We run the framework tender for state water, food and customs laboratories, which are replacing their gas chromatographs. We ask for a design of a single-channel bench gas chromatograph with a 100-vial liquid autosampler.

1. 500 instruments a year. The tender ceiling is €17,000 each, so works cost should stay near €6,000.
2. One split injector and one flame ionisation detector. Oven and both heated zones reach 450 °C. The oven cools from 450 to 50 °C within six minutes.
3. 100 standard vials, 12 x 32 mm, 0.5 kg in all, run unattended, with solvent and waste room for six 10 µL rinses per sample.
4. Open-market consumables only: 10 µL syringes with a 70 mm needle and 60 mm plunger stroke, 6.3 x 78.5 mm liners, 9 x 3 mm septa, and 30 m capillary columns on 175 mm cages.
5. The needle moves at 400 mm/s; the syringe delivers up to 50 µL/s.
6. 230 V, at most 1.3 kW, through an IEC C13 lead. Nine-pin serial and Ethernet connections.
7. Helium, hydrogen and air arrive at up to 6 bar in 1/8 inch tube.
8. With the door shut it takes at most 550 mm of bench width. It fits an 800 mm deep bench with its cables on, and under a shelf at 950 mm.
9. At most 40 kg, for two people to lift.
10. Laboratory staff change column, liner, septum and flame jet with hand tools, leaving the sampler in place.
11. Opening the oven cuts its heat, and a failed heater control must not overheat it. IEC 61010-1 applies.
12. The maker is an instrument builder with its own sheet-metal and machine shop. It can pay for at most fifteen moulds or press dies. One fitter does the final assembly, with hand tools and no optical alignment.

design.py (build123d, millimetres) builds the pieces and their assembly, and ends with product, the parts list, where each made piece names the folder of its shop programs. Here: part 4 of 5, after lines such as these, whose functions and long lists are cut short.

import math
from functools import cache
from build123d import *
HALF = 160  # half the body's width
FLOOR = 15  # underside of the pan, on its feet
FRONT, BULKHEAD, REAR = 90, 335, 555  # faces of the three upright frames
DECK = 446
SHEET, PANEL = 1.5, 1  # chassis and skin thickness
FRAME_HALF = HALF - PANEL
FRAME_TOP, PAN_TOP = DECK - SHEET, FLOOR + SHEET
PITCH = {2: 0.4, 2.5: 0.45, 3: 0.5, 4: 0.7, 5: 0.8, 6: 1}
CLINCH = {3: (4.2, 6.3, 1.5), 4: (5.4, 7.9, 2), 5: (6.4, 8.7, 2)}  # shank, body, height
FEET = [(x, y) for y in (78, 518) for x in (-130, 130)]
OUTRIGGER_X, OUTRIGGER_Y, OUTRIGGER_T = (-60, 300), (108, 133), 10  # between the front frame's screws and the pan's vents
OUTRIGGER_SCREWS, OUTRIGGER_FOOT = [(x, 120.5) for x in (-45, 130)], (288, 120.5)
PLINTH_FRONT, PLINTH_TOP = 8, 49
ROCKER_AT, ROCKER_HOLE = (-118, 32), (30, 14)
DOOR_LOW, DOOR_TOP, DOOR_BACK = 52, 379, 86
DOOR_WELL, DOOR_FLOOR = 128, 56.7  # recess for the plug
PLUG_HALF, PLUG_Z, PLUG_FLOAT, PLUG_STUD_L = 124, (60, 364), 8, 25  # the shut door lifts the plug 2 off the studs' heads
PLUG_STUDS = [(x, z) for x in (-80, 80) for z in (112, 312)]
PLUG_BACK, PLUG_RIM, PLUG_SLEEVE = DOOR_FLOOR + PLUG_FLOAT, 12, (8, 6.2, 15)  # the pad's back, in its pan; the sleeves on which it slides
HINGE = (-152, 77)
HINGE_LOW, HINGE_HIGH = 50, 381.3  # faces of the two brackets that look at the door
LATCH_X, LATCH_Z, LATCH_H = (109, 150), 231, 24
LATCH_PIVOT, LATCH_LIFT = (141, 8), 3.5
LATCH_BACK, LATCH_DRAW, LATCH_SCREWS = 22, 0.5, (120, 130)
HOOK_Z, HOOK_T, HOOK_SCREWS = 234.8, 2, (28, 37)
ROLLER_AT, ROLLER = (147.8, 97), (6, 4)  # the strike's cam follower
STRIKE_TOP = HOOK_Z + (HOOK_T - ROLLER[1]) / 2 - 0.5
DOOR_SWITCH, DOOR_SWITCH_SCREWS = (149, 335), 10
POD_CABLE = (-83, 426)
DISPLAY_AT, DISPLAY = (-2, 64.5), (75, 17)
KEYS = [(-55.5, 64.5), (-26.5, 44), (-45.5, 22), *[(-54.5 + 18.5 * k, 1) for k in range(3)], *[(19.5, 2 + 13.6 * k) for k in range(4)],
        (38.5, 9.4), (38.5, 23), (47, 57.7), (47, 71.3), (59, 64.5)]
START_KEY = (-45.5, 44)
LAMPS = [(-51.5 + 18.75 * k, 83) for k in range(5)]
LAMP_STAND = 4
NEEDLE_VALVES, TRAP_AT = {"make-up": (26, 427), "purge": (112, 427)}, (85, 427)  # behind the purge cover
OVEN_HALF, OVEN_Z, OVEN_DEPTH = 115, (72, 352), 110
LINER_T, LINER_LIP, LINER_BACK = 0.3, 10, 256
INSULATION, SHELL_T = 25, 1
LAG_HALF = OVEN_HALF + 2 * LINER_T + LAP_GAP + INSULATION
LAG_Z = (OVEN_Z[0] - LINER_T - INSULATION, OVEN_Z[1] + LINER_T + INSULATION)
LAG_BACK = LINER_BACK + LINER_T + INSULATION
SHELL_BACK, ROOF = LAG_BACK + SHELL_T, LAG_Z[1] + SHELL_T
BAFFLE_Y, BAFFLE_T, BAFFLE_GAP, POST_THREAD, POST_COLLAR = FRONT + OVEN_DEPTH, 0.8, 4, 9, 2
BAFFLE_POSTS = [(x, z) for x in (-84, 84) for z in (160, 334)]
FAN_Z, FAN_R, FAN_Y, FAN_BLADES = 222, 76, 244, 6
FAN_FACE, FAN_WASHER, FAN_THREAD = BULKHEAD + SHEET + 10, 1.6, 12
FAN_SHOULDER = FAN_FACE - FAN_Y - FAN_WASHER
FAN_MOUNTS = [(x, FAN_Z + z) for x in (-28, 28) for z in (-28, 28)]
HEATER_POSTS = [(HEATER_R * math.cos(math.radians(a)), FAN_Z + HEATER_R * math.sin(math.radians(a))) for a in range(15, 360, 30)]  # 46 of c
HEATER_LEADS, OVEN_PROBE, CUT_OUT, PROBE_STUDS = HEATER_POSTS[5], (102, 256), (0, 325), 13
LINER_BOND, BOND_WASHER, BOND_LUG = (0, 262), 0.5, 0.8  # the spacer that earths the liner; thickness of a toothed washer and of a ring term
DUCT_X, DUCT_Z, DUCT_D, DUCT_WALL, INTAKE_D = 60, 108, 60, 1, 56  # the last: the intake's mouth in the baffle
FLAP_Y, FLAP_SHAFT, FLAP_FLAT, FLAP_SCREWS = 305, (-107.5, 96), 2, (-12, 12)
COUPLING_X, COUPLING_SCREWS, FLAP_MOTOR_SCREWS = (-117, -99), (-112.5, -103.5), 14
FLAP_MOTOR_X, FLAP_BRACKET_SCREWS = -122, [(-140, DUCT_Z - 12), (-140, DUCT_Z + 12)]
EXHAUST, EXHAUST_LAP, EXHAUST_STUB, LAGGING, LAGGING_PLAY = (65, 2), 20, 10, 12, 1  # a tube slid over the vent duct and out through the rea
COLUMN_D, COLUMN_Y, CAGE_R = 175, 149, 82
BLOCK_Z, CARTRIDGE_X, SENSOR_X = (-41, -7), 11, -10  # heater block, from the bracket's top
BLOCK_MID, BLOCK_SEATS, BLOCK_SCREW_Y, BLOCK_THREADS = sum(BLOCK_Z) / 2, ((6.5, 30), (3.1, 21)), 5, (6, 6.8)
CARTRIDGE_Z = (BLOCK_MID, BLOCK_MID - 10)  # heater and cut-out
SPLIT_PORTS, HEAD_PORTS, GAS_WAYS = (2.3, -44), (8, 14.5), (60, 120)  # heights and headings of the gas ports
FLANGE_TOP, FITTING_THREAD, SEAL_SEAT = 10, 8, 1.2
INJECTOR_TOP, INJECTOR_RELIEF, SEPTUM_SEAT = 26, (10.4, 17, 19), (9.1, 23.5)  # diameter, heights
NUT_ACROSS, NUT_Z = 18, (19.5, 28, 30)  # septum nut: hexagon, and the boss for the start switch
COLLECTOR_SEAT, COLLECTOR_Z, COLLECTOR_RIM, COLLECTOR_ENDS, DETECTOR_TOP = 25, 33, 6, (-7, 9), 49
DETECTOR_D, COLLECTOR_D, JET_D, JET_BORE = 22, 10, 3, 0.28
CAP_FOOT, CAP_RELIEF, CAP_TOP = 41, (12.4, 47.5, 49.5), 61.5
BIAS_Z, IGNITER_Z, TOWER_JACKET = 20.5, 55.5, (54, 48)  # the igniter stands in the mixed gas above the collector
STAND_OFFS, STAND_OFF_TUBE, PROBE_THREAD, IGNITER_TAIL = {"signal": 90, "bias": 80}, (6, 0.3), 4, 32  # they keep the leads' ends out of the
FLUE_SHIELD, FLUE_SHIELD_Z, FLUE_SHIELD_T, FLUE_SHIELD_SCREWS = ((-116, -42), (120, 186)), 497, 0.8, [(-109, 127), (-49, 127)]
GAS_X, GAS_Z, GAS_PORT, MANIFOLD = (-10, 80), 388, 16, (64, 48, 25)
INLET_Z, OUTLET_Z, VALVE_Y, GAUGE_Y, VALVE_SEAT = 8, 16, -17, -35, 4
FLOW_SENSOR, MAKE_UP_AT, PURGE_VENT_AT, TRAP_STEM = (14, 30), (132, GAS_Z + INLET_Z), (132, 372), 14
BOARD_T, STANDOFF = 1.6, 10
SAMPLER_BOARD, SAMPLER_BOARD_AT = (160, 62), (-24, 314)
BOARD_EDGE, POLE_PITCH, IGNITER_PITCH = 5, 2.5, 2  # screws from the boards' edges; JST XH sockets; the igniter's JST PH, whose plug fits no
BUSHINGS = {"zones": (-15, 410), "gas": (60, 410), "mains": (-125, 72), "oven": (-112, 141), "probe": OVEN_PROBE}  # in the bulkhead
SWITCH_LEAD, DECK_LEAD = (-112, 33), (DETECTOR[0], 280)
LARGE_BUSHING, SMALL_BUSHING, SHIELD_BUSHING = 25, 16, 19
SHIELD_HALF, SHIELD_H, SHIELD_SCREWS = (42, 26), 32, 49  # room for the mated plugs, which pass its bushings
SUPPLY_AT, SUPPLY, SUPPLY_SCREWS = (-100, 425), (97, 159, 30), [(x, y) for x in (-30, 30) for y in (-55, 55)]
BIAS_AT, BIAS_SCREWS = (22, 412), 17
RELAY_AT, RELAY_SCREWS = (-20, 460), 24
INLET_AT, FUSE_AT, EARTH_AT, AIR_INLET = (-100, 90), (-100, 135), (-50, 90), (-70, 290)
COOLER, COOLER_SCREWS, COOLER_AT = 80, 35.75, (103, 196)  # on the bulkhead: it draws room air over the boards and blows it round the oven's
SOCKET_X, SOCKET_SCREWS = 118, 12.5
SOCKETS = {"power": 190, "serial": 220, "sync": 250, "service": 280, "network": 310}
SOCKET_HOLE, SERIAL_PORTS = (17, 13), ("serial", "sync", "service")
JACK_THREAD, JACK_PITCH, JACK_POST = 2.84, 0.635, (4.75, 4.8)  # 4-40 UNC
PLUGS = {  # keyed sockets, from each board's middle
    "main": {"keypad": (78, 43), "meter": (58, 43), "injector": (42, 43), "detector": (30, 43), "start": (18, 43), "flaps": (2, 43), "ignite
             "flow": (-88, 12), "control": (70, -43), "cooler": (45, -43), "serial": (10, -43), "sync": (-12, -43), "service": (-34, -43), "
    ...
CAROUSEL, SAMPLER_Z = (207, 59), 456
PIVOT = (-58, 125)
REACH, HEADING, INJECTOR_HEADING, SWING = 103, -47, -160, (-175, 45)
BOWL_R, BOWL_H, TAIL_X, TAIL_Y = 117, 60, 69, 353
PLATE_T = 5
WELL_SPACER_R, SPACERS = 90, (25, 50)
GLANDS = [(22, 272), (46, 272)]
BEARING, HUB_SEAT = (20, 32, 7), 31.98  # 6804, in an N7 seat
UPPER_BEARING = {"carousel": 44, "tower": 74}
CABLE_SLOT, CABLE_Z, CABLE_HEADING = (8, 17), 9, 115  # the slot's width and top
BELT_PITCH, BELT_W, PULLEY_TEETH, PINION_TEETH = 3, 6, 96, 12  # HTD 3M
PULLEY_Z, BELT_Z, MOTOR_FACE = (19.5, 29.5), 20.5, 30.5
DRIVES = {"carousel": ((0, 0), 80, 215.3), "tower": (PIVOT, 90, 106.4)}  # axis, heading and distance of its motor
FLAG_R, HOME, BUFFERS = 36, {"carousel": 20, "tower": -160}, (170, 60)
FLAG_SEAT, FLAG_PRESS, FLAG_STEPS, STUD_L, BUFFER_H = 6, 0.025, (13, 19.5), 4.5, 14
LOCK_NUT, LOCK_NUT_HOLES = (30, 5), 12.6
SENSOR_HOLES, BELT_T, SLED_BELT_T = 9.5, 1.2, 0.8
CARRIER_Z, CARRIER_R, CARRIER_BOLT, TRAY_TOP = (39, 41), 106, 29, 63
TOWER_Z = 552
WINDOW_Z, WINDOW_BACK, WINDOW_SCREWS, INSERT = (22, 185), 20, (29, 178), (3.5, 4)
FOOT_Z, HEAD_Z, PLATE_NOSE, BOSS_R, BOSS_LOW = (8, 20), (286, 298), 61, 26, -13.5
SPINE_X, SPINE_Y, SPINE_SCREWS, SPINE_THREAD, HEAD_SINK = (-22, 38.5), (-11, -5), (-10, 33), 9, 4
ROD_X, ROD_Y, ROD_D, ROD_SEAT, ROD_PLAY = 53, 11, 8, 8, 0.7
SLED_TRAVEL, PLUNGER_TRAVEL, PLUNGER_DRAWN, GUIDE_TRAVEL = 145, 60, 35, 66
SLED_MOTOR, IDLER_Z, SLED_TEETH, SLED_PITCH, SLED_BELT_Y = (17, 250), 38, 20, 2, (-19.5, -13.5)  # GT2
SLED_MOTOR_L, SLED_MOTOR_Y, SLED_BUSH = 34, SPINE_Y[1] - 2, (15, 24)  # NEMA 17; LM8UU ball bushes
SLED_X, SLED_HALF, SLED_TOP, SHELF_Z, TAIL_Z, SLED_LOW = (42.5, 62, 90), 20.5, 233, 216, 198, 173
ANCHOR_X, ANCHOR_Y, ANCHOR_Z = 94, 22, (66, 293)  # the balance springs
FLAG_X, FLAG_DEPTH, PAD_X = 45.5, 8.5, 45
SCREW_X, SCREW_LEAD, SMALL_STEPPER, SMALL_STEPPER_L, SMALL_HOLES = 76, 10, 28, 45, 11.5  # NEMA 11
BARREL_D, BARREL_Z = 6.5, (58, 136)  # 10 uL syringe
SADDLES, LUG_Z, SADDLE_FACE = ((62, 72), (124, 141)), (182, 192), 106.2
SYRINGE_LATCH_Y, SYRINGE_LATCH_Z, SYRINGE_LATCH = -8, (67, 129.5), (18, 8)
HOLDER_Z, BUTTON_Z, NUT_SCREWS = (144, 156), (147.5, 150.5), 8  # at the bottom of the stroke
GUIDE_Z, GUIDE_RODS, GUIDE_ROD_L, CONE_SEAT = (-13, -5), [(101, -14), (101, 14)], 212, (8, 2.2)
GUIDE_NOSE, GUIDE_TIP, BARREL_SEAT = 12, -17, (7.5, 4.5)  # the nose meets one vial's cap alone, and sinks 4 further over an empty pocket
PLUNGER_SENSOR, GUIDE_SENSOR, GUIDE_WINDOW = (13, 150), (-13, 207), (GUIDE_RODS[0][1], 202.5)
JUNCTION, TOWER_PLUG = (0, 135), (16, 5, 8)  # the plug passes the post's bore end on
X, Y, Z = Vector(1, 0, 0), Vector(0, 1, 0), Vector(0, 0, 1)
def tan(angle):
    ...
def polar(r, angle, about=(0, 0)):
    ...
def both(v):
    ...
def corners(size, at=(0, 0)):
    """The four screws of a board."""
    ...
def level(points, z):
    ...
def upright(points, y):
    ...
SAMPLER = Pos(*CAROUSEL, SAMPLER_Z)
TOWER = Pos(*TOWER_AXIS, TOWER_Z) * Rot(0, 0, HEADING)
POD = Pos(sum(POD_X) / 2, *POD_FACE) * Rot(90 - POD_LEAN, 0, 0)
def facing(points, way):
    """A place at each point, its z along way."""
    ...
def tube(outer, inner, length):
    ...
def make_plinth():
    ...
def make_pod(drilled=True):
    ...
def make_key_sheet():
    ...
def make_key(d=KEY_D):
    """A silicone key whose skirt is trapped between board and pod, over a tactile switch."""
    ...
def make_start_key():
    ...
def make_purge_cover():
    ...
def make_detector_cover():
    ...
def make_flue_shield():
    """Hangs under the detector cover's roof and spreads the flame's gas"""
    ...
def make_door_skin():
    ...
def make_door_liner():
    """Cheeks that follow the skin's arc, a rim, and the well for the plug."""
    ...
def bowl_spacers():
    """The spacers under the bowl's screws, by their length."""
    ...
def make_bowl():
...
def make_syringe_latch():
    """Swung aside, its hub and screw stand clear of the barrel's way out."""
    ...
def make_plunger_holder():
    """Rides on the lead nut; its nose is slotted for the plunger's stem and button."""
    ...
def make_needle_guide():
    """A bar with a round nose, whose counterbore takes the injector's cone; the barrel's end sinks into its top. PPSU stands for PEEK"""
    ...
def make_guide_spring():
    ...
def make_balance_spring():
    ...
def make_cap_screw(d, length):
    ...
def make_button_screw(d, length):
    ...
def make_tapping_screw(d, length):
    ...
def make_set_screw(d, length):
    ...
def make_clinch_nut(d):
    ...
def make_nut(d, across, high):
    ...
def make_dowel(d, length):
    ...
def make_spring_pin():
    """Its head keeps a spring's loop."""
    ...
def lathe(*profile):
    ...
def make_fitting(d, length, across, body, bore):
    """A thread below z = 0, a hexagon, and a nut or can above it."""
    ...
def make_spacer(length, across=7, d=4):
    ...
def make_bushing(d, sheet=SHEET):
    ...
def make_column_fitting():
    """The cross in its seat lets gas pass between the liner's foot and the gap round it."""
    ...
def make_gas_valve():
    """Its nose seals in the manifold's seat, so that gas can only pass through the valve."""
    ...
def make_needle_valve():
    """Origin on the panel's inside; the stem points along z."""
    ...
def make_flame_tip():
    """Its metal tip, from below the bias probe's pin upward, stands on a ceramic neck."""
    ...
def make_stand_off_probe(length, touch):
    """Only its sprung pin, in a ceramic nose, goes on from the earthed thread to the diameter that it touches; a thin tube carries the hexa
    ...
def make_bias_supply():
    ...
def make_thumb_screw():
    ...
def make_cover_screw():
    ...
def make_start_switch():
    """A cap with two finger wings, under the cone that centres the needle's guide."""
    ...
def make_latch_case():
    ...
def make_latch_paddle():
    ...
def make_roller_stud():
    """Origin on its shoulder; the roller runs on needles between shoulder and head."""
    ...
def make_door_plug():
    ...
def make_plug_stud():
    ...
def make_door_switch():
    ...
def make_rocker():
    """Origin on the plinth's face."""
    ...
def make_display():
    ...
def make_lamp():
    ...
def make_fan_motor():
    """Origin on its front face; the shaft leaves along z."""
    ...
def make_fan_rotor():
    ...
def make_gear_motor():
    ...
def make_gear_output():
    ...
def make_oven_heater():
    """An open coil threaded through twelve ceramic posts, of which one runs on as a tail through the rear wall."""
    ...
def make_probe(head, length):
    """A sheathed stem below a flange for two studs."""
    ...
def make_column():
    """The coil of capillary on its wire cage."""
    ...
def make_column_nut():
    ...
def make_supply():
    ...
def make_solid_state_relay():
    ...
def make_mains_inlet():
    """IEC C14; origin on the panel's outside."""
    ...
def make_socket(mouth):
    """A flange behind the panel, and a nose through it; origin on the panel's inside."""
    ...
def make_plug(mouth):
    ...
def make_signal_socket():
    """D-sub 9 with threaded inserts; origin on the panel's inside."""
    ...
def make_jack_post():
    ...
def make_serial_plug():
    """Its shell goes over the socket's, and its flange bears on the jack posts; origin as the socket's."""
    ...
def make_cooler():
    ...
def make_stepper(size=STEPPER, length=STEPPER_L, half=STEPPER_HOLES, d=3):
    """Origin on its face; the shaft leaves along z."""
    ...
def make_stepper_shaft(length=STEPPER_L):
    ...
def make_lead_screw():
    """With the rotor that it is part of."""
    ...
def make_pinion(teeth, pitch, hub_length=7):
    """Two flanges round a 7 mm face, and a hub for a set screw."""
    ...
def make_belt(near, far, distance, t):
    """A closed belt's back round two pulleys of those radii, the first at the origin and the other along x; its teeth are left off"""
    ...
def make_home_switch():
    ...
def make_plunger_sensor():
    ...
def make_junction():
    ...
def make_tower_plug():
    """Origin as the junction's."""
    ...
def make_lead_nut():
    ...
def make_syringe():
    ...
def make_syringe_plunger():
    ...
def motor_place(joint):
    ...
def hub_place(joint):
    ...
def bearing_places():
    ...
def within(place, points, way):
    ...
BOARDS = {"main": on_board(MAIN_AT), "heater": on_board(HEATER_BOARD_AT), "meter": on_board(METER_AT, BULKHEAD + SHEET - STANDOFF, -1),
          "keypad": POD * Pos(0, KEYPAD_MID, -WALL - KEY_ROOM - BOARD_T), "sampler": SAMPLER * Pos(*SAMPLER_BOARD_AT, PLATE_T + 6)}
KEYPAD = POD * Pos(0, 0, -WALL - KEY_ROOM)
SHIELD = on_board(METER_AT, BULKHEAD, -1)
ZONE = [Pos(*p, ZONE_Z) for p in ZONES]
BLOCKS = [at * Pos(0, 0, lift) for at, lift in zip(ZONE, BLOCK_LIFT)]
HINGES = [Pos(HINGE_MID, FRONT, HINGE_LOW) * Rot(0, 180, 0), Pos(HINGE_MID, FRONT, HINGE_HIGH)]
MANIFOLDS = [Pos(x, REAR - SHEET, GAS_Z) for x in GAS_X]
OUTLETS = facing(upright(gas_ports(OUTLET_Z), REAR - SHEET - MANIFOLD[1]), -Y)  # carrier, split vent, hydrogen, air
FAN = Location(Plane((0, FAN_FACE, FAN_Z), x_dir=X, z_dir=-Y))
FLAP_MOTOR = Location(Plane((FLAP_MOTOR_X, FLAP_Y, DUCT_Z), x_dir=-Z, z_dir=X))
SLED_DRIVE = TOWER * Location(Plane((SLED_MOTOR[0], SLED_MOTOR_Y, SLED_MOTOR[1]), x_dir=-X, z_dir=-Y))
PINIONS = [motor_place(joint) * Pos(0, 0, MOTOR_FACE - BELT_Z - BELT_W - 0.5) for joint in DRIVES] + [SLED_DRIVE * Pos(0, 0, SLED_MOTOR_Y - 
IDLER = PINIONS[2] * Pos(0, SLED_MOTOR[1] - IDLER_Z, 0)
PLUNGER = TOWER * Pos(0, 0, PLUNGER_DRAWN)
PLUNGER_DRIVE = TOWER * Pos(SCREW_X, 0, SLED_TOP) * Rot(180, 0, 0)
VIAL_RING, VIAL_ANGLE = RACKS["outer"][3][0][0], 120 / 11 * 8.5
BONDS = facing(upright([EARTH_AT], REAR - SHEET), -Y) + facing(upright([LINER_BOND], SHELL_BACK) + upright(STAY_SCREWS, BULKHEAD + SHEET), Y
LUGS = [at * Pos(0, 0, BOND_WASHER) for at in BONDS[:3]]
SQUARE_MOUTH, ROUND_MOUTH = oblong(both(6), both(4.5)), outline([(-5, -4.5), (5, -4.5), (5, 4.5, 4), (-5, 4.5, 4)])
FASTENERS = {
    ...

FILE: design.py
    "button": ("Thumb screw", within(PLUNGER, [(REACH, 0, BUTTON_Z[1] + 6)], Z), "plunger"),
}

STANDARD = {
    **{f"Button screw M{d}x{n}": (f"ISO7380 M{d}x{n}", make_button_screw, d, n) for d, n in ((2.5, 6), (3, 6), (3, 8), (3, 10), (4, 6), (4, 8), (4, 16))},
    **{f"Cap screw M{d}x{n}": (f"ISO4762 M{d}x{n}", make_cap_screw, d, n) for d, n in ((2.5, 8), (2.5, 20), (3, 8), (3, 12), (3, 16), (3, 20), (4, 10), (5, 12))},
    "Black screw M4x8": ("ISO4762 M4x8", make_cap_screw, 4, 8),
    **{f"Tapping screw {d}x{n}": (f"TAPPING {d}x{n}", make_tapping_screw, d, n) for d, n in ((2.2, 6.5), (4.2, 13))},
    **{f"Set screw M{d}x{n}": (f"ISO4026 M{d}x{n}", make_set_screw, d, n) for d, n in ((3, 4), (4, 12))},
    **{f"Clinch nut M{d}": (f"CLINCH M{d}", make_clinch_nut, d) for d in CLINCH},
    **{f"Stud M{d}x{n}": (f"STUD M{d}x{n}", tube, d, 0, n) for d, n in ((3, 8), (4, 10))},
    **{f"Nut M{d}": (f"ISO4032 M{d}", make_nut, d, across, high) for d, across, high in ((3, 5.5, 2.4), (4, 7, 3.2))},
    **{f"Dowel 3x{n}": (f"ISO2338 3x{n}", make_dowel, 3, n) for n in (8, 12, 55)},
    "Standoff M3x10": ("STANDOFF M3x10", tube, 4.2, 3, STANDOFF),
    "Insert M2.5": ("INSERT M2.5x4", lathe, (2.5, 0), (INSERT[0], 0), (INSERT[0], -INSERT[1]), (2.5, -INSERT[1])),
    "Spring pin": ("round-head grooved pin ISO 8746 3 x 12", make_spring_pin),
    "Thumb screw": ("knurled thumb screw M3 x 6", make_thumb_screw),
    "Cover screw": ("knurled thumb screw DIN 464 M3 x 6", make_cover_screw),
}


def all_of(kind):
    """Every copy of a fastener, job after job."""
    part = STANDARD[kind][1](*STANDARD[kind][2:])
    return [at * part for entry in FASTENERS.values() if entry[0] == kind for at in entry[1]]


def named(job):
    kind, places = FASTENERS[job][:2]
    jobs = list(FASTENERS)
    before = sum(len(FASTENERS[j][1]) for j in jobs[: jobs.index(job)] if FASTENERS[j][0] == kind)
    return [f"{kind}-{before + k + 1}" for k in range(len(places))]


def each(places, part):
    return [at * part for at in places]


if __name__ == "__main__":
    tips = tip_radius(PULLEY_TEETH, BELT_PITCH), tip_radius(PINION_TEETH, BELT_PITCH)
    sled_tip = tip_radius(SLED_TEETH, SLED_PITCH)
    assembly = Compound(children=[
        Pos() * make_pan(),  # Pan-1
        *each([Pos(*p) for p in FEET], lathe((10, 0), (20, 0, 2), (25, FLOOR), (5.2, FLOOR), (5.2, 8), (10, 8))),  # Foot
        Pos() * make_outrigger(),  # Outrigger-1
        Pos(*OUTRIGGER_FOOT, FLOOR - OUTRIGGER_T) * lathe((0, -4), (18, -4), (20, 0), (0, 0)),  # Outrigger foot-1
        Pos() * make_front_frame(),  # Front frame-1
        Pos() * make_bulkhead(),  # Bulkhead-1
        Pos() * make_rear_panel(),  # Rear panel-1
        *each([Pos(-HALF), Pos(FRAME_HALF)], make_side_panel()),  # Side panel
        Pos() * make_deck(),  # Deck-1
        Pos(0, 0, DECK) * make_injector_hatch(),  # Injector hatch-1
        Pos() * make_plinth(),  # Plinth-1
        Pos(ROCKER_AT[0], PLINTH_FRONT + 0.16, ROCKER_AT[1]) * make_rocker(),  # Mains rocker-1
        Pos() * make_purge_cover(),  # Purge cover-1
        Pos() * make_detector_cover(),  # Detector cover-1
        Pos(0, 0, FLUE_SHIELD_Z) * make_flue_shield(),  # Flue shield-1
        Pos() * make_pod_back(),  # Pod back-1
        POD * make_pod(),  # Pod-1
        POD * make_key_sheet(),  # Key sheet-1
        *each([KEYPAD * Pos(*p) for p in KEYS], make_key()),  # Key
        KEYPAD * Pos(*START_KEY) * make_start_key(),  # Start key-1
        KEYPAD * Pos(*DISPLAY_AT) * make_display(),  # Display-1
        *each([KEYPAD * Pos(*p, LAMP_STAND) for p in LAMPS], make_lamp()),  # Lamp
        BOARDS["keypad"] * make_keypad_board(),  # Keypad board-1
        Pos() * make_door_skin(),  # Door skin-1
        Pos() * make_door_liner(),  # Door liner-1
        Pos() * make_door_plug(),  # Door plug-1
        Pos() * make_plug_pan(),  # Plug pan-1
        *each(facing(upright(PLUG_STUDS, PLUG_BACK), Y), tube(*PLUG_SLEEVE)),  # Plug sleeve
        *each(facing(upright(PLUG_STUDS, DOOR_FLOOR), Y), make_plug_spring()),  # Plug spring
        *each(facing(upright(PLUG_STUDS, DOOR_FLOOR + PLUG_STUD_L), Y), make_plug_stud()),  # Plug stud
        *each(facing([(*HINGE, DOOR_LOW)], Z) + facing([(*HINGE, DOOR_TOP)], -Z), lathe((6, -1), (10, -1), (10, 0), (7.5, 0), (7.5, 1.1), (8.2, 1.1), (7.2, 5), (6, 5))),  # Hinge bush
        *each(HINGES, make_hinge_bracket()),  # Hinge bracket
        *each(facing([(*HINGE, HINGE_LOW)], Z) + facing([(*HINGE, HINGE_HIGH)], -Z), make_hinge_pin()),  # Hinge pin
        Pos() * make_latch_case(),  # Latch case-1
        Pos() * make_latch_paddle(),  # Latch paddle-1
        Pos(0, 0, HOOK_Z) * make_latch_hook(),  # Latch hook-1
        Pos() * make_latch_clamp(),  # Latch clamp-1
        Pos() * make_strike(),  # Strike-1
        Pos(*ROLLER_AT, STRIKE_TOP) * make_roller_stud(),  # Roller stud-1
        Pos(*ROLLER_AT, STRIKE_TOP + 0.5) * tube(ROLLER[0], 4.04, ROLLER[1]),  # Strike roller-1
        Pos(DOOR_SWITCH[0], FRONT + SHEET, DOOR_SWITCH[1]) * make_door_switch(),  # Door switch-1
        Pos() * make_oven_shell(),  # Oven shell-1
        Pos() * make_oven_liner(),  # Oven liner-1
        Pos() * make_rear_insulation(),  # Rear insulation-1
        Pos(0, 0, LAG_Z[0]) * make_floor_insulation(),  # Floor insulation-1
        Pos(0, 0, LAG_Z[1] - INSULATION) * make_roof_insulation(),  # Roof insulation-1
        *each([Pos(INSULATION - LAG_HALF, 0, sum(OVEN_Z)) * Rot(0, 180, 0), Pos(LAG_HALF - INSULATION)], make_side_insulation()),  # Side insulation
        Pos() * make_mouth_gasket(),  # Mouth gasket-1
        *each(facing(upright(BAFFLE_POSTS, LINER_BACK), -Y), make_baffle_post()),  # Baffle post
        Pos(LINER_BOND[0], LAG_BACK, LINER_BOND[1]) * Rot(90, 0, 0) * make_nut(4, 7, INSULATION),  # Bond spacer-1
        Pos(0, BAFFLE_Y) * make_baffle(),  # Baffle-1
        Pos() * make_oven_heater(),  # Oven heater-1
        Pos(0, BAFFLE_Y) * make_hanger(),  # Column hanger-1
        Pos(0, COLUMN_Y, FAN_Z) * Rot(90, 0, 0) * make_column(),  # Column-1
        Pos(OVEN_PROBE[0], SHELL_BACK, OVEN_PROBE[1]) * Rot(-90, 0, 0) * make_probe(8, 95),  # Oven probe-1
        Pos(CUT_OUT[0], SHELL_BACK, CUT_OUT[1]) * Rot(-90, 0, 0) * make_probe(16, 60),  # Thermal cut-out-1
        FAN * make_fan_motor(),  # Fan motor-1
        FAN * make_fan_rotor(),  # Fan rotor-1
        *each(facing(upright(FAN_MOUNTS, BULKHEAD + SHEET), Y), lathe((4, 0), (12, 0), (12, 10), (4, 10), (4, 16), (0, 16), (0, 5.5), (4, 5.5))),  # Fan mount
        Pos(0, FAN_Y, FAN_Z) * Rot(90, 0, 0) * make_impeller(),  # Impeller-1
        *each([Pos(0, y, FAN_Z) * Rot(90, 0, 0) for y in (FAN_Y + FAN_WASHER, FAN_Y - PANEL)], tube(18, 6.4, FAN_WASHER)),  # Impeller washer
        Pos(0, FAN_Y - PANEL - FAN_WASHER, FAN_Z) * Rot(90, 0, 0) * make_nut(6, 10, 6),  # Impeller nut-1
        Pos(-DUCT_X, FLAP_Y, DUCT_Z) * make_intake_duct(),  # Intake duct-1
        Pos(DUCT_X, FLAP_Y, DUCT_Z) * make_vent_duct(),  # Vent duct-1
        Pos() * make_duct_stay(),  # Duct stay-1
        *each([Pos(x, FLAP_Y + FLAP_FLAT, DUCT_Z) * Rot(-90, 0, 0) for x in both(DUCT_X)], make_flap()),  # Flap
        Pos(0, FLAP_Y, DUCT_Z) * make_flap_shaft(),  # Flap shaft-1
        FLAP_MOTOR * Pos(0, 0, COUPLING_X[0] - FLAP_MOTOR_X) * make_flap_coupling(),  # Flap coupling-1
        Pos() * make_flap_bracket(),  # Flap bracket-1
        FLAP_MOTOR * make_gear_motor(),  # Flap motor-1
        FLAP_MOTOR * make_gear_output(),  # Flap motor shaft-1
        Pos(DUCT_X, 0, DUCT_Z) * make_exhaust_duct(),  # Exhaust duct-1
        Pos(DUCT_X, 0, DUCT_Z - LAGGING_PLAY) * make_duct_lagging(),  # Duct lagging-1
        *each(ZONE, make_zone_bracket()),  # Zone bracket
        *each(ZONE, make_zone_body()),  # Zone body
        *each([at * Pos(0, 3.6, SPLIT_PORTS[1]) * Rot(-90, 0, 0) for at in ZONE], tube(1.6, 1, 36)),  # Lower tube
        *each(BLOCKS, make_heater_block()),  # Heater block
        *each(ZONE, make_zone_jacket()),  # Zone jacket
        *each([at * Pos(CARTRIDGE_X, -12, CARTRIDGE_Z[0]) * Rot(-90, 0, 0) for at in BLOCKS], tube(6.4, 0, 32)),  # Cartridge heater
        *each([at * Pos(CARTRIDGE_X, -12, CARTRIDGE_Z[1]) * Rot(-90, 0, 0) for at in BLOCKS], tube(6.4, 0, 32)),  # Zone cut-out
        *each([at * Pos(SENSOR_X, -3, BLOCK_MID) * Rot(-90, 0, 0) for at in BLOCKS], tube(3, 0, 23)),  # Zone sensor
        *each([at * Pos(0, 0, -76) * Rot(180, 0, 0) for at in ZONE], make_column_fitting()),  # Column fitting
        *each([at * Pos(0, 0, -96) for at in ZONE], make_column_nut()),  # Column nut
        *each([at * Pos(0, 0, 6 - SEAL_SEAT) for at in ZONE], tube(10, 6.3, SEAL_SEAT)),  # Liner seal
        ZONE[0] * Pos(0, 0, -70) * tube(6.3, 4, 78.5),  # Glass liner-1
        ZONE[0] * make_injector_head(),  # Injector head-1
        ZONE[0] * Pos(0, 0, SEPTUM_SEAT[1]) * tube(9, 0.6, 2.9),  # Septum-1
        ZONE[0] * make_septum_nut(),  # Septum nut-1
        ZONE[0] * make_start_switch(),  # Start switch-1
        ZONE[1] * make_flame_tip(),  # Flame tip-1
        ZONE[1] * make_detector_tower(),  # Detector tower-1
        ZONE[1] * make_tower_jacket(),  # Tower jacket-1
        *each([ZONE[1] * Pos(0, 0, z) for z in (COLLECTOR_SEAT, COLLECTOR_Z + COLLECTOR_RIM / 2)], make_insulator()),  # Insulator
        ZONE[1] * Pos(0, 0, COLLECTOR_Z) * make_collector(),  # Collector-1
        ZONE[1] * make_detector_cap(),  # Detector cap-1
        ZONE[1] * Pos(10, 0, IGNITER_Z) * Rot(0, 90, 0) * make_fitting(5, 8, 7, (4, IGNITER_TAIL), 0),  # Igniter-1
        ZONE[1] * Pos(0, DETECTOR_D / 2, BIAS_Z) * Rot(-90, 0, 0) * make_stand_off_probe(STAND_OFFS["bias"], JET_D),  # Bias probe-1
        Pos(BIAS_AT[0], BULKHEAD + SHEET, BIAS_AT[1]) * make_bias_supply(),  # Bias supply-1
        *each(facing(upright(NEEDLE_VALVES.values(), FRONT + SHEET), -Y), make_needle_valve()),  # Needle valve
        *each(facing(upright(NEEDLE_VALVES.values(), FRONT) + upright([MAKE_UP_AT, PURGE_VENT_AT], REAR - SHEET), -Y), make_nut(8, 11, 3)),  # Valve nut
        *each(facing(upright([MAKE_UP_AT], REAR), Y), make_fitting(8, 18, 11, (10, 9), 1.7)),  # Make-up inlet
        *each(facing(upright([PURGE_VENT_AT], REAR), Y), make_fitting(8, 14, 11, (10, 9), 1.7)),  # Purge vent
        *each(facing(upright([TRAP_AT], FRONT), -Y), make_fitting(12, TRAP_STEM, 19, (18, 36), 0)),  # Split trap
        *each(facing(upright([TRAP_AT], FRONT + SHEET), Y), make_nut(12, 15, 3)),  # Trap nut
        ZONE[1] * Pos(0, DETECTOR_D / 2, COLLECTOR_Z) * Rot(-90, 0, 0) * make_stand_off_probe(STAND_OFFS["signal"], COLLECTOR_D),  # Signal probe-1
        *each(MANIFOLDS, make_manifold()),  # Manifold
        *each(facing(upright(gas_ports(INLET_Z), REAR - SHEET), Y), make_fitting(8, 6, 11, (10, 9), 2.3)),  # Gas inlet
        OUTLETS[0] * make_fitting(5, 4, 8, FLOW_SENSOR, 1.7),  # Flow sensor-1
        OUTLETS[1] * make_fitting(5, 4, 8, (7, 7), 1.7),  # Vent fitting-1
        *each(OUTLETS[2:], make_fitting(5, 4, 8, (7, 7), 1.7)),  # Gas outlet
        *each([at * Pos(x, VALVE_Y, MANIFOLD[2]) for at in MANIFOLDS for x in both(GAS_PORT)], make_gas_valve()),  # Gas valve
        *each([at * Pos(x, GAUGE_Y, MANIFOLD[2]) for at in MANIFOLDS for x in both(GAS_PORT)], make_fitting(5, 3.5, 10, (10, 12), 0)),  # Pressure sensor
        BOARDS["main"] * make_main_board(),  # Main board-1
        BOARDS["heater"] * make_heater_board(),  # Heater board-1
        BOARDS["meter"] * make_electrometer_board(),  # Electrometer board-1
        SHIELD * make_shield(),  # Shield-1
        *each(within(SHIELD, level(PLUGS["meter"].values(), SHIELD_H), Z), make_bushing(SHIELD_BUSHING, PANEL)),  # Shield bushing
        *each(facing(upright(BUSHINGS.values(), BULKHEAD + SHEET), Y), make_bushing(LARGE_BUSHING)),  # Large bushing
        *each(facing(upright([POD_CABLE, SWITCH_LEAD], FRONT), -Y) + facing(level([DECK_LEAD], DECK), Z), make_bushing(SMALL_BUSHING)),  # Small bushing
        Pos(*SUPPLY_AT, PAN_TOP) * make_supply(),  # Power supply-1
        Pos(*RELAY_AT, PAN_TOP) * make_solid_state_relay(),  # Oven relay-1
        Pos(INLET_AT[0], REAR, INLET_AT[1]) * make_mains_inlet(),  # Mains inlet-1
        Pos(FUSE_AT[0], REAR, FUSE_AT[1]) * Rot(-90, 0, 0) * lathe((0, -30), (12, -30), (12, 0), (15, 0), (15, 2), (11, 2), (11, 5), (0, 5)),  # Fuse holder-1
        Pos(FUSE_AT[0], REAR - SHEET, FUSE_AT[1]) * Rot(90, 0, 0) * make_nut(12, 15, 3),  # Fuse nut-1
        *each(BONDS, tube(8, 4.3, BOND_WASHER)),  # Toothed washer
        *each(LUGS, tube(9, 4.3, BOND_LUG)),  # Earth lug
        Pos(COOLER_AT[0], BULKHEAD + SHEET, COOLER_AT[1]) * Rot(0, 0, 180) * make_cooler(),  # Cooling fan-1
        Pos(SOCKET_X, REAR - SHEET, SOCKETS["power"]) * make_socket(ROUND_MOUTH),  # Power socket-1
        *each([Pos(SOCKET_X, REAR - SHEET, SOCKETS[s]) for s in SERIAL_PORTS], make_signal_socket()),  # Signal socket
        *each(facing(upright(socket_screws(*SERIAL_PORTS), REAR), Y), make_jack_post()),  # Jack post
        Pos(SOCKET_X, REAR - SHEET, SOCKETS["network"]) * make_socket(SQUARE_MOUTH),  # Network socket-1
        Pos(SOCKET_X, REAR - SHEET, SOCKETS["power"]) * make_plug(ROUND_MOUTH),  # Power plug-1
        Pos(SOCKET_X, REAR - SHEET, SOCKETS["serial"]) * make_serial_plug(),  # Serial plug-1
        *each(facing(upright(socket_screws("serial"), REAR + JACK_POST[1] + 12), Y), lathe((0, -15), (JACK_THREAD, -15), (JACK_THREAD, 0), (6, 0), (6, 12, 1), (0, 12))),  # Plug screw
        SAMPLER * make_mounting_bar(),  # Mounting bar-1
        SAMPLER * make_base_plate(),  # Base plate-1
        SAMPLER * make_bowl(),  # Bowl-1
        *each(within(SAMPLER, level(bowl_spacers()[SPACERS[0]], PLATE_T), Z), make_spacer(SPACERS[0])),  # Short spacer
        *each(within(SAMPLER, level(bowl_spacers()[SPACERS[1]], PLATE_T), Z), make_spacer(SPACERS[1])),  # Long spacer
        *each(within(BOARDS["sampler"], level(corners(SAMPLER_BOARD), -6), Z), make_spacer(6, 5.5, 3)),  # Board spacer
        BOARDS["sampler"] * make_sampler_board(),  # Sampler board-1
        *each(within(SAMPLER, level(GLANDS, 0), -Z), make_fitting(12, 8, 15, (15, 17), 5.2)),  # Cable gland
        SAMPLER * Rot(0, 0, CABLE_HEADING) * make_carousel_post(),  # Carousel post-1
        SAMPLER * Pos(*PIVOT) * Rot(0, 0, CABLE_HEADING) * make_tower_post(),  # Tower post-1
        hub_place("carousel") * make_carousel_hub(),  # Carousel hub-1
        hub_place("tower") * make_tower_hub(),  # Tower hub-1
        *each(bearing_places(), tube(23.8, BEARING[0], BEARING[2])),  # Inner ring
        *each(bearing_places(), tube(BEARING[1], 24.2, BEARING[2])),  # Outer ring
        *each([at * Pos(0, 0, BEARING[2]) for at in bearing_places()[1::2]], make_lock_nut()),  # Lock nut
        *each([hub_place(joint) for joint in DRIVES], make_pulley()),  # Pulley
        *each([hub_place(joint) * Pos(FLAG_R, 0, PULLEY_Z[1]) for joint in DRIVES], make_flag_pin()),  # Flag pin
        *each([SAMPLER * drive_place(joint) for joint in DRIVES], make_motor_bracket()),  # Motor bracket
        *each(map(motor_place, DRIVES), make_stepper()),  # Stepper
        *each(map(motor_place, DRIVES), make_stepper_shaft()),  # Stepper rotor
        SLED_DRIVE * make_stepper(length=SLED_MOTOR_L),  # Sled motor-1
        SLED_DRIVE * make_stepper_shaft(SLED_MOTOR_L),  # Sled motor rotor-1
        *each(PINIONS[:2], make_pinion(PINION_TEETH, BELT_PITCH)),  # Pinion
        SAMPLER * Pos(0, 0, BELT_Z) * Rot(0, 0, DRIVES["carousel"][1]) * make_belt(*tips, DRIVES["carousel"][2], BELT_T),  # Carousel belt-1
        SAMPLER * Pos(*PIVOT, BELT_Z) * Rot(0, 0, DRIVES["tower"][1]) * make_belt(*tips, DRIVES["tower"][2], BELT_T),  # Tower belt-1
        *each([SAMPLER * home_place(joint) for joint in DRIVES] + [TOWER * Pos(FLAG_X, 0, HEAD_Z[0]) * Rot(180, 0, 90)], make_home_switch()),  # Home switch
        *each(within(SAMPLER, level(buffers(), PLATE_T), Z), lathe((0, -STUD_L), (5, -STUD_L), (5, 0), (12, 0), (12, BUFFER_H, 1), (0, BUFFER_H))),  # Buffer
        SAMPLER * Pos(0, 0, CARRIER_Z[1]) * make_tray_hub(),  # Tray hub-1
        SAMPLER * Pos(0, 0, CARRIER_Z[0]) * make_carrier(),  # Carrier-1
        *each([SAMPLER * at for at in rack_places("outer")], make_outer_rack()),  # Outer rack
        *each([SAMPLER * at for at in rack_places("inner")], make_inner_rack()),  # Inner rack
        SAMPLER * Pos(*polar(VIAL_RING, VIAL_ANGLE), CARRIER_Z[1] + 1) * lathe((0, 0), (11.6, 0), (11.6, 22), (8.5, 25), (8.5, 26), (11, 26), (11, 32), (1, 32), (1, 31), (6, 31), (6, 25), (9.6, 21.5), (9.6, 1), (0, 1)),  # Vial-1
        SAMPLER * Pos(*PIVOT, BOWL_H) * make_wash_tray(),  # Wash tray-1
        TOWER * make_tower_foot(),  # Tower foot-1
        TOWER * make_spine(),  # Spine-1
        TOWER * make_tower_head(),  # Tower head-1
        *each(within(TOWER, level(rods(), FOOT_Z[1] - ROD_SEAT), Z), make_dowel(ROD_D, HEAD_Z[0] - FOOT_Z[1] + 2 * ROD_SEAT)),  # Sled rod
        *each([p for z, way in zip(sled_stops(), (-Z, Z)) for p in within(TOWER, [(PAD_X, sum(SPINE_Y) / 2, z)], way)], lathe((0, -3), (5, -3), (6, 0), (0, 0))),  # Stop pad
        PINIONS[2] * make_pinion(SLED_TEETH, SLED_PITCH),  # Sled pulley-1
        IDLER * make_pinion(SLED_TEETH, SLED_PITCH, 0),  # Idler-1
        IDLER * lathe((4.1, -2), (7, -2), (7, -1.2), (6, -1.2), (6, 8.5), (4.1, 8.5)),  # Idler sleeve-1
        PINIONS[2] * Pos(0, 0, 0.5) * Rot(0, 0, 90) * make_belt(sled_tip, sled_tip, SLED_MOTOR[1] - IDLER_Z, SLED_BELT_T),  # Sled belt-1
        TOWER * Pos(JUNCTION[0], SPINE_Y[1], JUNCTION[1]) * make_junction(),  # Junction-1
        TOWER * Pos(JUNCTION[0], SPINE_Y[1], JUNCTION[1]) * make_tower_plug(),  # Tower plug-1
        TOWER * make_near_shell(),  # Near shell-1
        TOWER * make_far_shell(),  # Far shell-1
        TOWER * make_window(),  # Window-1
        TOWER * make_sled(),  # Sled-1
        *each([TOWER * Pos(*p, z) for p in rods() for z in (SLED_LOW, SLED_TOP - SLED_BUSH[1])], tube(SLED_BUSH[0], ROD_D + 0.02, SLED_BUSH[1])),  # Sled bush
        TOWER * make_belt_clamp(),  # Belt clamp-1
        *each([TOWER * Pos(ANCHOR_X, y, ANCHOR_Z[0] + 1.5) for y in both(ANCHOR_Y)], make_balance_spring()),  # Balance spring
        TOWER * make_syringe_carriage(),  # Syringe carriage-1
        *each([TOWER * Location(Plane((REACH + BARREL_D / 2, SYRINGE_LATCH_Y, z), x_dir=Y, z_dir=X)) for z in SYRINGE_LATCH_Z], make_syringe_latch()),  # Syringe latch
        TOWER * Pos(SLED_X[2], *PLUNGER_SENSOR) * make_plunger_sensor(),  # Plunger sensor-1
        TOWER * Pos(SLED_X[2], *GUIDE_SENSOR) * make_plunger_sensor(),  # Guide sensor-1
        PLUNGER_DRIVE * make_stepper(SMALL_STEPPER, SMALL_STEPPER_L, SMALL_HOLES, 2.5),  # Plunger motor-1
        PLUNGER_DRIVE * make_lead_screw(),  # Lead screw-1

        PLUNGER * Pos(SCREW_X, 0, HOLDER_Z[0]) * make_lead_nut(),  # Lead nut-1
        PLUNGER * make_plunger_holder(),  # Plunger holder-1
        TOWER * Pos(REACH) * make_syringe(),  # Syringe-1
        PLUNGER * Pos(REACH) * make_syringe_plunger(),  # Syringe plunger-1
        TOWER * make_needle_guide(),  # Needle guide-1
        *each(within(TOWER, level(GUIDE_RODS, GUIDE_Z[0] + 0.5), Z), make_dowel(3, GUIDE_ROD_L)),  # Guide rod
        *each(within(TOWER, level(GUIDE_RODS, SADDLES[0][1]), Z), tube(6, 3, 4)),  # Guide collar
        *each(within(TOWER, level(GUIDE_RODS, SADDLES[0][1] + 4), Z), make_guide_spring()),  # Guide spring
        *all_of("Button screw M2.5x6"),  # Button screw M2.5x6
        *all_of("Button screw M3x6"),  # Button screw M3x6
        *all_of("Button screw M3x8"),  # Button screw M3x8
        *all_of("Button screw M3x10"),  # Button screw M3x10
        *all_of("Button screw M4x6"),  # Button screw M4x6
        *all_of("Button screw M4x8"),  # Button screw M4x8
        *all_of("Button screw M4x16"),  # Button screw M4x16
        *all_of("Cap screw M2.5x8"),  # Cap screw M2.5x8
        *all_of("Cap screw M2.5x20"),  # Cap screw M2.5x20
        *all_of("Cap screw M3x8"),  # Cap screw M3x8
        *all_of("Cap screw M3x12"),  # Cap screw M3x12
        *all_of("Cap screw M3x16"),  # Cap screw M3x16
        *all_of("Cap screw M3x20"),  # Cap screw M3x20
        *all_of("Cap screw M4x10"),  # Cap screw M4x10
        *all_of("Cap screw M5x12"),  # Cap screw M5x12
        *all_of("Black screw M4x8"),  # Black screw M4x8
        *all_of("Tapping screw 2.2x6.5"),  # Tapping screw 2.2x6.5
        *all_of("Tapping screw 4.2x13"),  # Tapping screw 4.2x13
        *all_of("Set screw M3x4"),  # Set screw M3x4
        *all_of("Set screw M4x12"),  # Set screw M4x12
        *all_of("Clinch nut M3"),  # Clinch nut M3
        *all_of("Clinch nut M4"),  # Clinch nut M4
        *all_of("Clinch nut M5"),  # Clinch nut M5
        *all_of("Stud M3x8"),  # Stud M3x8
        *all_of("Stud M4x10"),  # Stud M4x10
        *all_of("Nut M3"),  # Nut M3
        *all_of("Nut M4"),  # Nut M4
        *all_of("Dowel 3x8"),  # Dowel 3x8
        *all_of("Dowel 3x12"),  # Dowel 3x12
        *all_of("Dowel 3x55"),  # Dowel 3x55
        *all_of("Insert M2.5"),  # Insert M2.5
        *all_of("Standoff M3x10"),  # Standoff M3x10
        *all_of("Spring pin"),  # Spring pin
        *all_of("Thumb screw"),  # Thumb screw
        *all_of("Cover screw"),  # Cover screw
    ])

    def copies(name, count):
        return [f"{name}-{k + 1}" for k in range(count)]

    def ones(*names):
        return [f"{name}-1" for name in names]

    def point(place, *p):
        return [round(v, 3) for v in (place * Pos(*p)).position]

    def heading(place, way):
        return [round(v, 4) for v in (place * Pos(way)).position - place.position]

    def made(name, material, finish, **more):
        return {name: {"folder": name.lower().replace(" ", "_"), "material": material, "finish": finish, **more}}

    def bought(name, what, finish, grams=None, threads=(), **more):
        return {name: {"bought": what, "finish": finish, **({"grams": grams} if grams else {}), **({"threads": list(threads)} if threads else {}), **more}}

    def thread(male, d, points, way, length, pitch=None):
        return [{"male": male, "d": d, "pitch": pitch or PITCH[d], "from": list(p), "to": list(Vector(p) + way * length)} for p in points]

    def stem(d, length, pitch=None):
        return thread(True, d, [(0, 0, 0)], -Z, length, pitch)

    def put(names, way, travel=None, **more):
        return {"put": [names] if isinstance(names, str) else list(names), "from": [round(v, 4) for v in way], **({"travel": travel} if travel else {}), **more}

    def fit(*jobs, travel=25, back=False):
        """Fasteners go in along their own axes; studs and standoffs from the sheet's far side."""
        steps = []
        for job in jobs:
            ways = {}
            for name, at in zip(named(job), FASTENERS[job][1]):
                ways.setdefault(tuple(heading(at, -Z if back else Z)), []).append(name)
            steps += [put(names, way, travel) for way, names in ways.items()]
        return steps

    def group(name, first, *steps):
        flat = [s for step in steps for s in (step if isinstance(step, list) else [step])]
        return {"group": name, "steps": [{"put": [first]}, *flat]}

    def pressed(job, into):
        return [[name, into, "press"] for name in named(job)]

    def pairs(names, others, how):
        return [[a, b, how] for a, b in zip(names, [others] * len(names) if isinstance(others, str) else others)]

    def screws_of(body):
        return [name for job, entry in FASTENERS.items() if entry[2:] == (body,) for name in named(job)]

    def run(points, d, body="frame", place=Pos(), bend=5):
        """Points and headings along straight runs with bends of more than three diameters."""
        points = [Vector(point(place, *p)) for p in points]
        ways = [(b - a).normalized() for a, b in zip(points, points[1:])]
        marks = [(points[0], ways[0])]
        for before, at, onward, into, out in zip(points, points[1:], points[2:], ways, ways[1:]):
            lean, room = tan(into.get_angle(out) / 2), min((at - before).length, (onward - at).length) / 2
            cut = max(3.4 * d * lean, min(bend * lean, room - 0.5))
            marks += [(at - into * cut, into), (at + out * cut, out)]
        marks.append((points[-1], ways[-1]))
        marks = [m for m, after in zip(marks, [*marks[1:], None]) if after is None or (after[0] - m[0]).dot(m[1]) > 0.2]
        return [[body, [round(v, 2) for v in p], [round(v, 3) for v in way]] for p, way in marks]

    def cable(d, finish, *points, body="frame", place=Pos()):
        return {"d": d, "finish": finish, "through": run(points, d, body, place)}

    def leads(d, finish, *points, poles=(1, 2), of=None, row=-X, pitch=POLE_PITCH, **where):
        """A lead from each of those poles of a socket; beyond the first bend they lie side by side."""
        points = [Vector(p) for p in points]
        ways = [(b - a).normalized() for a, b in zip(points, points[1:])]
        side, sides = row, []
        for into, out in zip(ways, [*ways[1:], ways[-1]]):
            turn = side.dot(out) / (1 + into.dot(out))
            sides.append(side - into * turn)
            side -= (into + out) * turn
        starts = [row * pitch * (pole - ((of or len(poles)) + 1) / 2) for pole in poles]
        return [cable(d, BLACK if k and finish == RED else finish, *(p + start for p in points[:2]), *(p + s * 1.2 * d * (k - (len(poles) - 1) / 2) for p, s in zip(points[2:], sides[1:])), **where)
                for k, start in enumerate(starts)]

    def plug(board_name, socket, out):
        """From a board's socket straight out."""
        return [point(BOARDS[board_name], *PLUGS[board_name][socket], BOARD_T + z) for z in (0, out)]

    def bushing(name, dx, dz, behind, ahead):
        """Through the bulkhead, from behind."""
        return [(BUSHINGS[name][0] + dx, y, BUSHINGS[name][1] + dz) for y in (behind, ahead)]

    def zone(k, *points):
        return [point(ZONE[k], *p) for p in points]

    def port(k, angle, r, z, out=27):
        return zone(k, (*polar(r, angle), z), (*polar(out, angle), z))

    def seat(k, x, z, out):
        """In toward what sits in that zone's heater block."""
        return [point(BLOCKS[k], x, y, z) for y in (out, 20)]

    def probe_end(name, z, *out):
        """From the socket of a detector's probe straight on."""
        return zone(1, *[(0, DETECTOR_D / 2 + STAND_OFFS[name] + y, z) for y in (0, *out)])

    def outlet(k):
        x, z = gas_ports(OUTLET_Z)[k]
        return [(x, REAR - SHEET - MANIFOLD[1] - 4 - (7 if k else FLOW_SENSOR[1]), z), (x, 455, z)]

    def socket(name):
        return [(SOCKET_X, 510, SOCKETS[name]), (SOCKET_X, REAR - SHEET - 14, SOCKETS[name])]

    def sampler_plug(name, out):
        x, y = (a + b for a, b in zip(SAMPLER_BOARD_AT, PLUGS["sampler"][name]))
        return [(x, y, PLATE_T + 6 + BOARD_T), (x, y, out)]

    def hanging(k, name, *onward):
        """From the sampler's board out through a gland, and in easy bends to its plug on the rear panel."""
        x, y = GLANDS[k]
        outside = [*(point(SAMPLER, x, y, z) for z in (-22, -55)), *onward, (SOCKET_X, 630, SOCKETS[name]), (SOCKET_X, REAR - SHEET + 30, SOCKETS[name])]
        return {"d": 5, "finish": BLACK, "through": run([*sampler_plug(name, 40), (x, y, 40), (x, y, 0)], 5, place=SAMPLER) + run(outside, 5, bend=40)}

    def hank(x, z, near, far):
        """Spare cable, wound in long turns under the sampler."""
        strands = [polar(21, angle, (x, z)) for angle in (45, 225, 105, 285, 165, 345)]
        return [(u, y, v) for k, (u, v) in enumerate(strands) for y in ((far + 3 * k, near - 3 * k) if k % 2 else (near - 3 * k + 3, far + 3 * k + 3))][1:]

    def needle_valve(name, side, *way):
        """From one of its two ports straight back."""
        x, z = NEEDLE_VALVES[name]
        return [(x + 3.5 * side, y, z) for y in (FRONT + SHEET + 22, *way)]

    def trap(side, way):
        """From one of its two ports straight back."""
        return [(TRAP_AT[0] + 3 * side, y, TRAP_AT[1]) for y in (FRONT + TRAP_STEM, way)]

    OUT, ACROSS = Vector(heading(TOWER, X)), Vector(heading(TOWER, Y))
    POD_OUT = Vector(heading(POD, Z))
    WHITE, CREAM, GREY = "#dcdcd8", "#d9d5c3", "#bdbdb7"
    ZINC, STAINLESS, TURNED, ALU, SHEET_STEEL = "galvanised steel DX51D", "stainless steel 304", "stainless steel 303", "aluminium 6061-T6", "steel DC01"
    STEPPER_UNIT, ACTUATOR = "NEMA 17 stepper motor 1.8 deg 1 A 0.18 N m", "NEMA 11 stepper 1.4 A 1.3 mH 0.095 N m with lead screw 5 x 10 and anti-backlash nut"
    SLED_UNIT = "NEMA 17 stepper motor 1.8 deg 1.3 A 2.8 mH 0.28 N m"
    FAN_UNIT, FLAP_UNIT = "induction motor 230 V 60 W 2700 rpm, long shaft, with capacitor", "geared stepper flap actuator 24 V 0.2 A 50:1 0.3 N m, with end stops 90 deg apart"
    LATCH_UNIT, IDLER_UNIT, SYRINGE_UNIT = "lift paddle latch with return spring", "GT2 idler pulley 20 teeth with ball bearings", "autosampler syringe 10 uL, 70 mm dual-gauge needle 23s/26s"
    ROLLER_UNIT = "miniature cam follower 6 x 4 on needles, M3 stud"
    FIBRE = "ceramic fibre board 25 mm, 1200 C, cut to size"
    TO_INJECTOR = INJECTOR_HEADING - HEADING

    # Where the needle's arc crosses the outer ring of vials.
    SPAN, TO_PIVOT = math.hypot(*PIVOT), math.degrees(math.atan2(PIVOT[1], PIVOT[0]))
    CROSSING = TO_PIVOT + math.degrees(math.acos((SPAN**2 + VIAL_RING**2 - REACH**2) / (2 * SPAN * VIAL_RING)))
    TO_VIAL = math.degrees(math.atan2(*(a - b for a, b in zip(polar(VIAL_RING, CROSSING)[::-1], PIVOT[::-1])))) - HEADING
    VIAL_GAP, VIAL_DIP = TOWER_Z + GUIDE_TIP - (SAMPLER_Z + CARRIER_Z[1] + 33), 38
    CONE_GAP = SLED_TRAVEL - GUIDE_TRAVEL

    pieces = {
        **made("Pan", ZINC, "zinc steel"), **made("Front frame", ZINC, "zinc steel"), **made("Bulkhead", ZINC, "zinc steel"), **made("Rear panel", ZINC, "zinc steel"),
        **made("Side panel", SHEET_STEEL, f"{WHITE} paint"), **made("Deck", SHEET_STEEL, f"{GREY} paint"), **made("Pod back", SHEET_STEEL, f"{CREAM} paint"),
        **made("Plinth", "PC-ABS V0", "#414b54 plastic"), **made("Purge cover", "PC-ABS", f"{CREAM} plastic"), **made("Detector cover", "PC V0", f"{GREY} plastic"),
        **made("Injector hatch", SHEET_STEEL, f"{GREY} paint"), **made("Flue shield", STAINLESS, "stainless steel"),
        **made("Pod", "PC-ABS", "#d6d8cd plastic"), **made("Key sheet", "PET", "#d5e3e6 plastic"), **made("Key", "silicone", "#6c7a82 plastic"), **made("Start key", "silicone", "#d2b530 plastic"),
        **made("Door skin", SHEET_STEEL, f"{WHITE} paint"), **made("Door liner", SHEET_STEEL, f"{WHITE} paint"), **made("Plug spring", STAINLESS, "stainless steel"),
        **made("Plug pan", "aluminium 5052-H32", "aluminium"), **made("Outrigger", STAINLESS, "stainless steel"),
        **made("Hinge bracket", ZINC, "zinc steel"), **made("Hinge pin", TURNED, "stainless steel"), **made("Latch hook", STAINLESS, "stainless steel"),
        **made("Latch clamp", ZINC, "zinc steel"), **made("Strike", STAINLESS, "stainless steel"),
        **made("Oven shell", "aluminium 5052-H32", "aluminium"), **made("Oven liner", STAINLESS, "stainless steel"), **made("Baffle", STAINLESS, "stainless steel"),
        **made("Baffle post", TURNED, "stainless steel"),
        **made("Column hanger", STAINLESS, "stainless steel"), **made("Impeller", STAINLESS, "stainless steel"), **made("Vent duct", STAINLESS, "stainless steel"),
        **made("Intake duct", STAINLESS, "stainless steel"), **made("Duct stay", STAINLESS, "stainless steel"),
        **made("Flap", STAINLESS, "stainless steel"), **made("Flap shaft", TURNED, "stainless steel"), **made("Flap coupling", TURNED, "stainless steel"),
        **made("Flap bracket", ZINC, "zinc steel"), **made("Exhaust duct", STAINLESS, "stainless steel"),
        **made("Zone bracket", STAINLESS, "stainless steel"), **made("Zone body", STAINLESS, "stainless steel"), **made("Heater block", ALU, "aluminium"),
        **made("Injector head", TURNED, "stainless steel", threads=thread(True, 12, [(0, 0, 23.5)], -Z, 4.5, 1)),
        **made("Septum nut", TURNED, "stainless steel", threads=thread(False, 12, [(0, 0, NUT_Z[0])], Z, 4.5, 1)),
        **made("Detector tower", TURNED, "stainless steel", threads=thread(False, 14, [(0, 0, DETECTOR_TOP)], -Z, 8, 1)),
        **made("Detector cap", TURNED, "stainless steel", threads=thread(True, 14, [(0, 0, CAP_RELIEF[1])], -Z, 5.5, 1)),
        **made("Collector", TURNED, "stainless steel"), **made("Manifold", ALU, "aluminium"),
        **made("Main board", "FR4", "green plastic"), **made("Heater board", "FR4", "green plastic"), **made("Electrometer board", "FR4", "green plastic"),
        **made("Keypad board", "FR4", "green plastic"), **made("Sampler board", "FR4", "green plastic"), **made("Shield", ZINC, "zinc steel"),
        **made("Mounting bar", ALU, "aluminium"), **made("Base plate", "aluminium 5052-H32", "aluminium"), **made("Bowl", "PC-ABS", "#dedfdf plastic"),
        **{k: v for name in DRIVES for k, v in made(f"{name.capitalize()} post", TURNED, "stainless steel", threads=thread(True, 20, [(0, 0, UPPER_BEARING[name] + BEARING[2])], Z, 5, 1)).items()},
        **made("Carousel hub", ALU, "aluminium"), **made("Tower hub", ALU, "aluminium"), **made("Pulley", ALU, "aluminium"), **made("Motor bracket", ZINC, "zinc steel"),
        **made("Lock nut", TURNED, "stainless steel", threads=thread(False, 20, [(0, 0, 0)], Z, LOCK_NUT[1], 1)), **made("Flag pin", TURNED, "stainless steel"),
        **made("Tray hub", "acetal (POM)", "#1b1b1f plastic"), **made("Carrier", "aluminium 5052-H32", "black anodised aluminium"),
        **made("Outer rack", "PP", "#232328 plastic"), **made("Inner rack", "PP", "#232328 plastic"), **made("Wash tray", "PP", "#232328 plastic"),
        **made("Tower foot", ALU, "aluminium"), **made("Spine", ALU, "aluminium"), **made("Tower head", ALU, "aluminium"),
        **made("Near shell", "PC-ABS", "#d8dadb plastic"), **made("Far shell", "PC-ABS", "#d8dadb plastic"), **made("Window", "acrylic", "clear"),
        **made("Sled", ALU, "aluminium"), **made("Belt clamp", ALU, "aluminium"), **made("Syringe carriage", ALU, "aluminium"), **made("Syringe latch", STAINLESS, "stainless steel"),
        **made("Plunger holder", "acetal (POM)", "black plastic"), **made("Needle guide", "PPSU", "white plastic"),
        **made("Guide spring", STAINLESS, "stainless steel"), **made("Balance spring", "spring steel", "steel"),
        **{kind: {"bought": entry[0], "finish": "brass" if "Insert" in kind else "stainless steel"} for kind, entry in STANDARD.items()},
        **bought("Black screw M4x8", STANDARD["Black screw M4x8"][0], "blackened steel"),
        **bought("Spring pin", STANDARD["Spring pin"][0], "stainless steel", 0.6, material=STAINLESS),
        **bought("Thumb screw", STANDARD["Thumb screw"][0], "blackened steel", 2, stem(3, 6), material="steel"),
        **bought("Cover screw", STANDARD["Cover screw"][0], "blackened steel", 3.4, stem(3, 6), material="steel"),
        **bought("Foot", "rubber foot 25 x 15 with steel washer for M5", "black rubber", 8, material="rubber"),
        **bought("Outrigger foot", "self-adhesive rubber foot 20 x 4", "black rubber", 1.4, material="rubber"),
        **bought("Mains rocker", "two-pole snap-in rocker switch 250 V 10 A", "black plastic", 12),
        **bought("Display", "LCD module 2 x 20 characters 5 V", "#10282a plastic", 25),
        "Lamp": {"bought": "LED 3", "finish": "#a9b8b4 plastic"},
        **bought("Door plug", "ceramic fibre pad 25 mm in glass cloth", "#ece9e0 fabric", 480, material="ceramic fibre"),
        **bought("Plug sleeve", "stainless spacer sleeve 8 x 6.2 x 15", "stainless steel", 2.4, material=STAINLESS),
        **bought("Plug stud", "stainless shoulder screw 6 x 25 M4, wide head", "stainless steel", 9, thread(True, 4, [(0, 0, -PLUG_STUD_L)], -Z, 5), material=STAINLESS),
        **bought("Hinge bush", "polymer flanged clip bush 6 x 7.5", "black plastic", 0.3, material="PA6"),
        **bought("Latch case", LATCH_UNIT, "black plastic", 12, thread(False, 3, [(x, LATCH_BACK, LATCH_Z) for x in LATCH_SCREWS], -Y, 6.5)),
        **bought("Latch paddle", LATCH_UNIT, "black plastic", 10, thread(False, 3, [(LATCH_PIVOT[0], y, HOOK_Z) for y in HOOK_SCREWS], -Z, 6)),
        **bought("Roller stud", ROLLER_UNIT, "steel", 0.9, stem(3, 6)), **bought("Strike roller", ROLLER_UNIT, "steel", 0.5),
        **bought("Door switch", "plunger door switch 24 V 3 A", "black plastic", 10, thread(False, 3, [(0, 0, z) for z in both(DOOR_SWITCH_SCREWS)], Y, 6)),
        **bought("Rear insulation", FIBRE, "#ece9e0 felt", 650, material="ceramic fibre"), **bought("Floor insulation", FIBRE + ", floor", "#ece9e0 felt", 350, material="ceramic fibre"),
        **bought("Roof insulation", FIBRE + ", roof", "#ece9e0 felt", 345, material="ceramic fibre"), **bought("Side insulation", FIBRE + ", side", "#ece9e0 felt", 345, material="ceramic fibre"),
        **bought("Mouth gasket", "ceramic fibre felt 2 mm in glass cloth, cut to size", "#ece9e0 fabric", 12, material="ceramic fibre"),  # as squeezed under the liner's lips
        **bought("Duct lagging", "ceramic fibre pipe sleeve 67 x 12, foil faced", "#ece9e0 felt", 90, material="ceramic fibre"),
        **bought("Oven heater", "open coil heater 230 V 900 W on twelve ceramic posts", "steel", 170, thread(False, 3, upright(HEATER_POSTS, BAFFLE_Y + BAFFLE_T), Y, 6), material="ceramic"),
        **bought("Column", "fused silica capillary column 30 m x 0.25 mm on a 175 mm cage", "#b5651d plastic", 40, material="glass"),
        **bought("Oven probe", "Pt100 probe 4 x 95 with flange", "stainless steel", 15, material=STAINLESS),
        **bought("Thermal cut-out", "stem thermal cut-out 480 C, manual reset, 250 V 10 A", "stainless steel", 25, material=STAINLESS),
        **bought("Fan motor", FAN_UNIT, "grey paint", 1900, thread(False, 4, [(x, z - FAN_Z, 0) for x, z in FAN_MOUNTS], -Z, 8)),
        **bought("Fan rotor", FAN_UNIT, "steel", 65, thread(True, 6, [(0, 0, FAN_SHOULDER)], Z, FAN_THREAD)),
        **bought("Fan mount", "rubber bobbin mount 12 x 10, M4 male and female", "black rubber", 4, thread(False, 4, [(0, 0, 0)], Z, 5.5) + thread(True, 4, [(0, 0, 10)], Z, 6)),
        **bought("Impeller washer", "large washer ISO 7093 6.4 x 18", "stainless steel", 2.8, material=STAINLESS),
        **bought("Impeller nut", "all-metal lock nut ISO 7042 M6", "stainless steel", 2.7, thread(False, 6, [(0, 0, 0)], Z, 6), material=STAINLESS),
        **bought("Zone jacket", "microporous insulation cup 1000 C, cut to size", "#ece9e0 felt", 20, material="ceramic fibre"),
        **bought("Tower jacket", "microporous insulation sleeve 1000 C, cut to size", "#ece9e0 felt", 20, material="ceramic fibre"),
        **bought("Zone cut-out", "cartridge thermal cut-out 480 C 6.4 x 32, 24 V 5 A", "stainless steel", 6, material=STAINLESS),
        **bought("Flap motor", FLAP_UNIT, "zinc steel", 90, thread(False, 3, [(x, 0, 0) for x in both(FLAP_MOTOR_SCREWS)], -Z, 6)), **bought("Flap motor shaft", FLAP_UNIT, "steel", 4.5),
        **bought("Cartridge heater", "cartridge heater 24 V 60 W 6.4 x 32", "stainless steel", 6, material=STAINLESS), **bought("Zone sensor", "Pt100 sensor 3 x 23", "stainless steel", 1, material=STAINLESS),
        **bought("Column fitting", "stainless column fitting M8 x 1 to M6, with cross seat and metal seal", "stainless steel", 7, stem(8, 6, 1) + thread(True, 6, [(0, 0, 14)], -Z, 8), material=STAINLESS),
        **bought("Column nut", "column nut M6 with graphite ferrule", "brass", 4, thread(False, 6, [(0, 0, 12)], -Z, 6), material="brass"),
        **bought("Liner seal", "graphite liner seal for 6.3 mm liners, 10 x 1.5, 450 C", "#2b2b2b plastic", 0.1, material="graphite"),  # as squeezed in its seat
        **bought("Insulator", "alumina ring 12.9 x 6.5 x 5", "white plastic", 1.9, material="ceramic"), **bought("Lower tube", "stainless tube 1/16 in", "stainless steel", 0.35, material=STAINLESS),
